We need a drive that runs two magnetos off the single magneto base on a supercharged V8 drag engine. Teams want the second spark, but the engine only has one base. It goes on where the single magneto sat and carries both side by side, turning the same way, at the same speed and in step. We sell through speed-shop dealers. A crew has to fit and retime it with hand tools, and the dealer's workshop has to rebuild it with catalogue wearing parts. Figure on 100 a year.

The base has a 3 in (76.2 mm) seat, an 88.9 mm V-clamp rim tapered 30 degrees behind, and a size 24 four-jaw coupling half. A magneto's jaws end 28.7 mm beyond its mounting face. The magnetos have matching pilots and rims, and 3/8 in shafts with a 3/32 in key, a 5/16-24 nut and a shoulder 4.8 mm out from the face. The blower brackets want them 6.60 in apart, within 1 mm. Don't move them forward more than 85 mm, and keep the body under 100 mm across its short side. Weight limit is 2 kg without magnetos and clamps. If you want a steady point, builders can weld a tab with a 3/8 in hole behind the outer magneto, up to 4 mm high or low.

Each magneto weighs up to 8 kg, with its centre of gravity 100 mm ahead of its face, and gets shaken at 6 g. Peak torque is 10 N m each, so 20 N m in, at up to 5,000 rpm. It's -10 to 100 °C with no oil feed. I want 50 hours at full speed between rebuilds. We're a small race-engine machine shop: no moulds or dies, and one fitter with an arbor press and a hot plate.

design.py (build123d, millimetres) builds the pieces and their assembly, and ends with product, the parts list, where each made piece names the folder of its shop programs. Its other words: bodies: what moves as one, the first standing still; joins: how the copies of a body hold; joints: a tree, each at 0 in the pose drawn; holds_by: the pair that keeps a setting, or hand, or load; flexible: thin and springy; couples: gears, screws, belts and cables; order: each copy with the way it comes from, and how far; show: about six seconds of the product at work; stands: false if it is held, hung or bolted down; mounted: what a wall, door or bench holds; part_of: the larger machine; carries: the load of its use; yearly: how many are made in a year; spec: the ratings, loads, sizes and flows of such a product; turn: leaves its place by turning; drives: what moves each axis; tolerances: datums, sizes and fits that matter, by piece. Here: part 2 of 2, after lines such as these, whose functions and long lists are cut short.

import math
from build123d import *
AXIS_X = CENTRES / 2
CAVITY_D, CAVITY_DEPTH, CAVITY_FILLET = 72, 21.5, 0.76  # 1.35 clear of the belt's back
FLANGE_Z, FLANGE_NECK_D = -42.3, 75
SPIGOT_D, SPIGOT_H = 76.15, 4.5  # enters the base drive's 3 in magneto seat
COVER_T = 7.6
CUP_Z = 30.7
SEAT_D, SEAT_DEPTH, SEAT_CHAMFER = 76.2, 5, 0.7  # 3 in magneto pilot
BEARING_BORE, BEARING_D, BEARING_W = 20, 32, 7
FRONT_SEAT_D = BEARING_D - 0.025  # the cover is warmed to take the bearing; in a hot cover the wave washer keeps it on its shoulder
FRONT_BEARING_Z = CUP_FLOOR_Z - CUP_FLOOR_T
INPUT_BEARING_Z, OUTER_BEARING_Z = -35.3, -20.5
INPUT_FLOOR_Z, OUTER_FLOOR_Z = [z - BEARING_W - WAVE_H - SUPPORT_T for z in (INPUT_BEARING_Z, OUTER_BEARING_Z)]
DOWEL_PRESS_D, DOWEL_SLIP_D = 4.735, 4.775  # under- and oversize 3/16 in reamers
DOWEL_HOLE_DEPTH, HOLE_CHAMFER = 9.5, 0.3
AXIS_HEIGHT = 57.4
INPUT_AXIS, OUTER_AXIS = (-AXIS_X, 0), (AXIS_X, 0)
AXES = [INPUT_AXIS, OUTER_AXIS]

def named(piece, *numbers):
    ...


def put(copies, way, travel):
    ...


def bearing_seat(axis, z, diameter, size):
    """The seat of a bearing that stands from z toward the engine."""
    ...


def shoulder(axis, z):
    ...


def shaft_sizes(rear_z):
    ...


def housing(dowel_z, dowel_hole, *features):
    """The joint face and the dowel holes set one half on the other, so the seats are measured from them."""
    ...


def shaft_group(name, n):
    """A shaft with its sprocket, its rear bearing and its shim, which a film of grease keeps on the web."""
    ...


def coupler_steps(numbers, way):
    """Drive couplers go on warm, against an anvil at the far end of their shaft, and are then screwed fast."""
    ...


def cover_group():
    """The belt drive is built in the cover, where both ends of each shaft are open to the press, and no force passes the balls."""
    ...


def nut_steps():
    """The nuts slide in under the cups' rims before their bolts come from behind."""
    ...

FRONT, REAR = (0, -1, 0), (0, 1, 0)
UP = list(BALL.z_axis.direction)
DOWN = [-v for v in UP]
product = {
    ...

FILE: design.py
    "couples": [{"follows": "outer magneto", "drive": "input", "between": ["Outer sprocket-1", "Input sprocket-1"], "belt": "Timing belt-1", "ratio": 1}],
    "drives": [],  # sold without a motor: the engine turns the input through its base drive
    "order": [
        {"put": ["Case-1"]},
        put(named("Dowel", 1, 2), FRONT, 15),
        put(named("Support washer", 1, 2), FRONT, 55),
        put(named("Wave washer", 1, 2), FRONT, 55),
        shaft_group("Input", 1),
        shaft_group("Outer", 2),
        cover_group(),
        put(["@cover"], FRONT, 70),  # the rear bearings slide into their seats, and the dowels into the cover
        *nut_steps(),
        put(["Spacer sleeve-1"], REAR, 25),
        *coupler_steps((3,), REAR),
        put(["Spider-3"], REAR, 50),
        put(named("Spider", 1, 2), FRONT, 50),
        put(named("Magneto coupler", 1, 2), FRONT, 40),
        {"group": "rod end", "steps": [{"put": ["Rod end body-1", "Rod end ball-1"]}, put(["Jam nut-1"], FRONT, 25)]},
        put(["@rod end"], REAR, 20),
        put(["Brace washer-1"], UP, 15),
        put(["Rod end bolt-1"], UP, 60),
        put(["Brace-1"], DOWN, 45),
        put(["Brace washer-2"], DOWN, 25),
        put(["Brace nut-1"], DOWN, 25),
        put(["Brace bolt-1"], UP, 60),
        put(["Brace washer-3"], DOWN, 40),
        put(["Brace nut-2"], DOWN, 40),
    ],
    "show": [{"move": {"brace.turn": -45}, "seconds": 0.8}, {"move": {"brace.turn": 0}, "seconds": 0.8},
             {"move": {"input": 1080}, "seconds": 4.5, "steady": True}],
    "tolerances": {
        "Case": housing(-DOWEL_HOLE_DEPTH / 2, DOWEL_PRESS_D,
                        bearing_seat(INPUT_AXIS, INPUT_BEARING_Z, BEARING_D, "H6"), bearing_seat(OUTER_AXIS, OUTER_BEARING_Z, BEARING_D, "H7"),
                        shoulder(INPUT_AXIS, INPUT_FLOOR_Z), shoulder(OUTER_AXIS, OUTER_FLOOR_Z), {"at": [0, CAVITY_D / 4, -CAVITY_DEPTH], "place": 0.1},
                        {"at": [-AXIS_X - SPIGOT_D / 2, 0, FLANGE_Z - SPIGOT_H / 2], "size": "h8", "position": 0.1}),
        "Cover": housing(COVER_T / 2, DOWEL_SLIP_D,
                         *[bearing_seat(axis, FRONT_BEARING_Z, FRONT_SEAT_D, "JS6") for axis in AXES], *[shoulder(axis, FRONT_BEARING_Z) for axis in AXES],
                         *[{"at": [*axis, CUP_Z - SEAT_DEPTH / 2], "d": SEAT_D, "size": "H8", "position": 0.1} for axis in AXES]),
        "Input shaft": shaft_sizes(INPUT_BEARING_Z),
        "Outer shaft": shaft_sizes(OUTER_BEARING_Z),
    },
    "stands": False,
    "mounted": ["Case-1"],  # by a V-clamp on its flange; the brace carries the outer end too
    "carries": [{"on": ["Cover-1"], "newtons": 160}],
    "spec": {
        "grams": 1400 + 160,
        "rpm": 5000, "use": "vehicle", "celsius": [-10, 100],
        "loads": [{"joint": "input", "newton_metres": 20}, {"joint": "outer magneto", "newton_metres": 10},
                  *[{"on": "Cover-1", "newtons": 470, "way": [0, 0, -1], "at": [x, -CUP_Z, AXIS_HEIGHT - SEAT_D / 2]} for x, _ in AXES]],  # each magneto at 6 g
    },
}
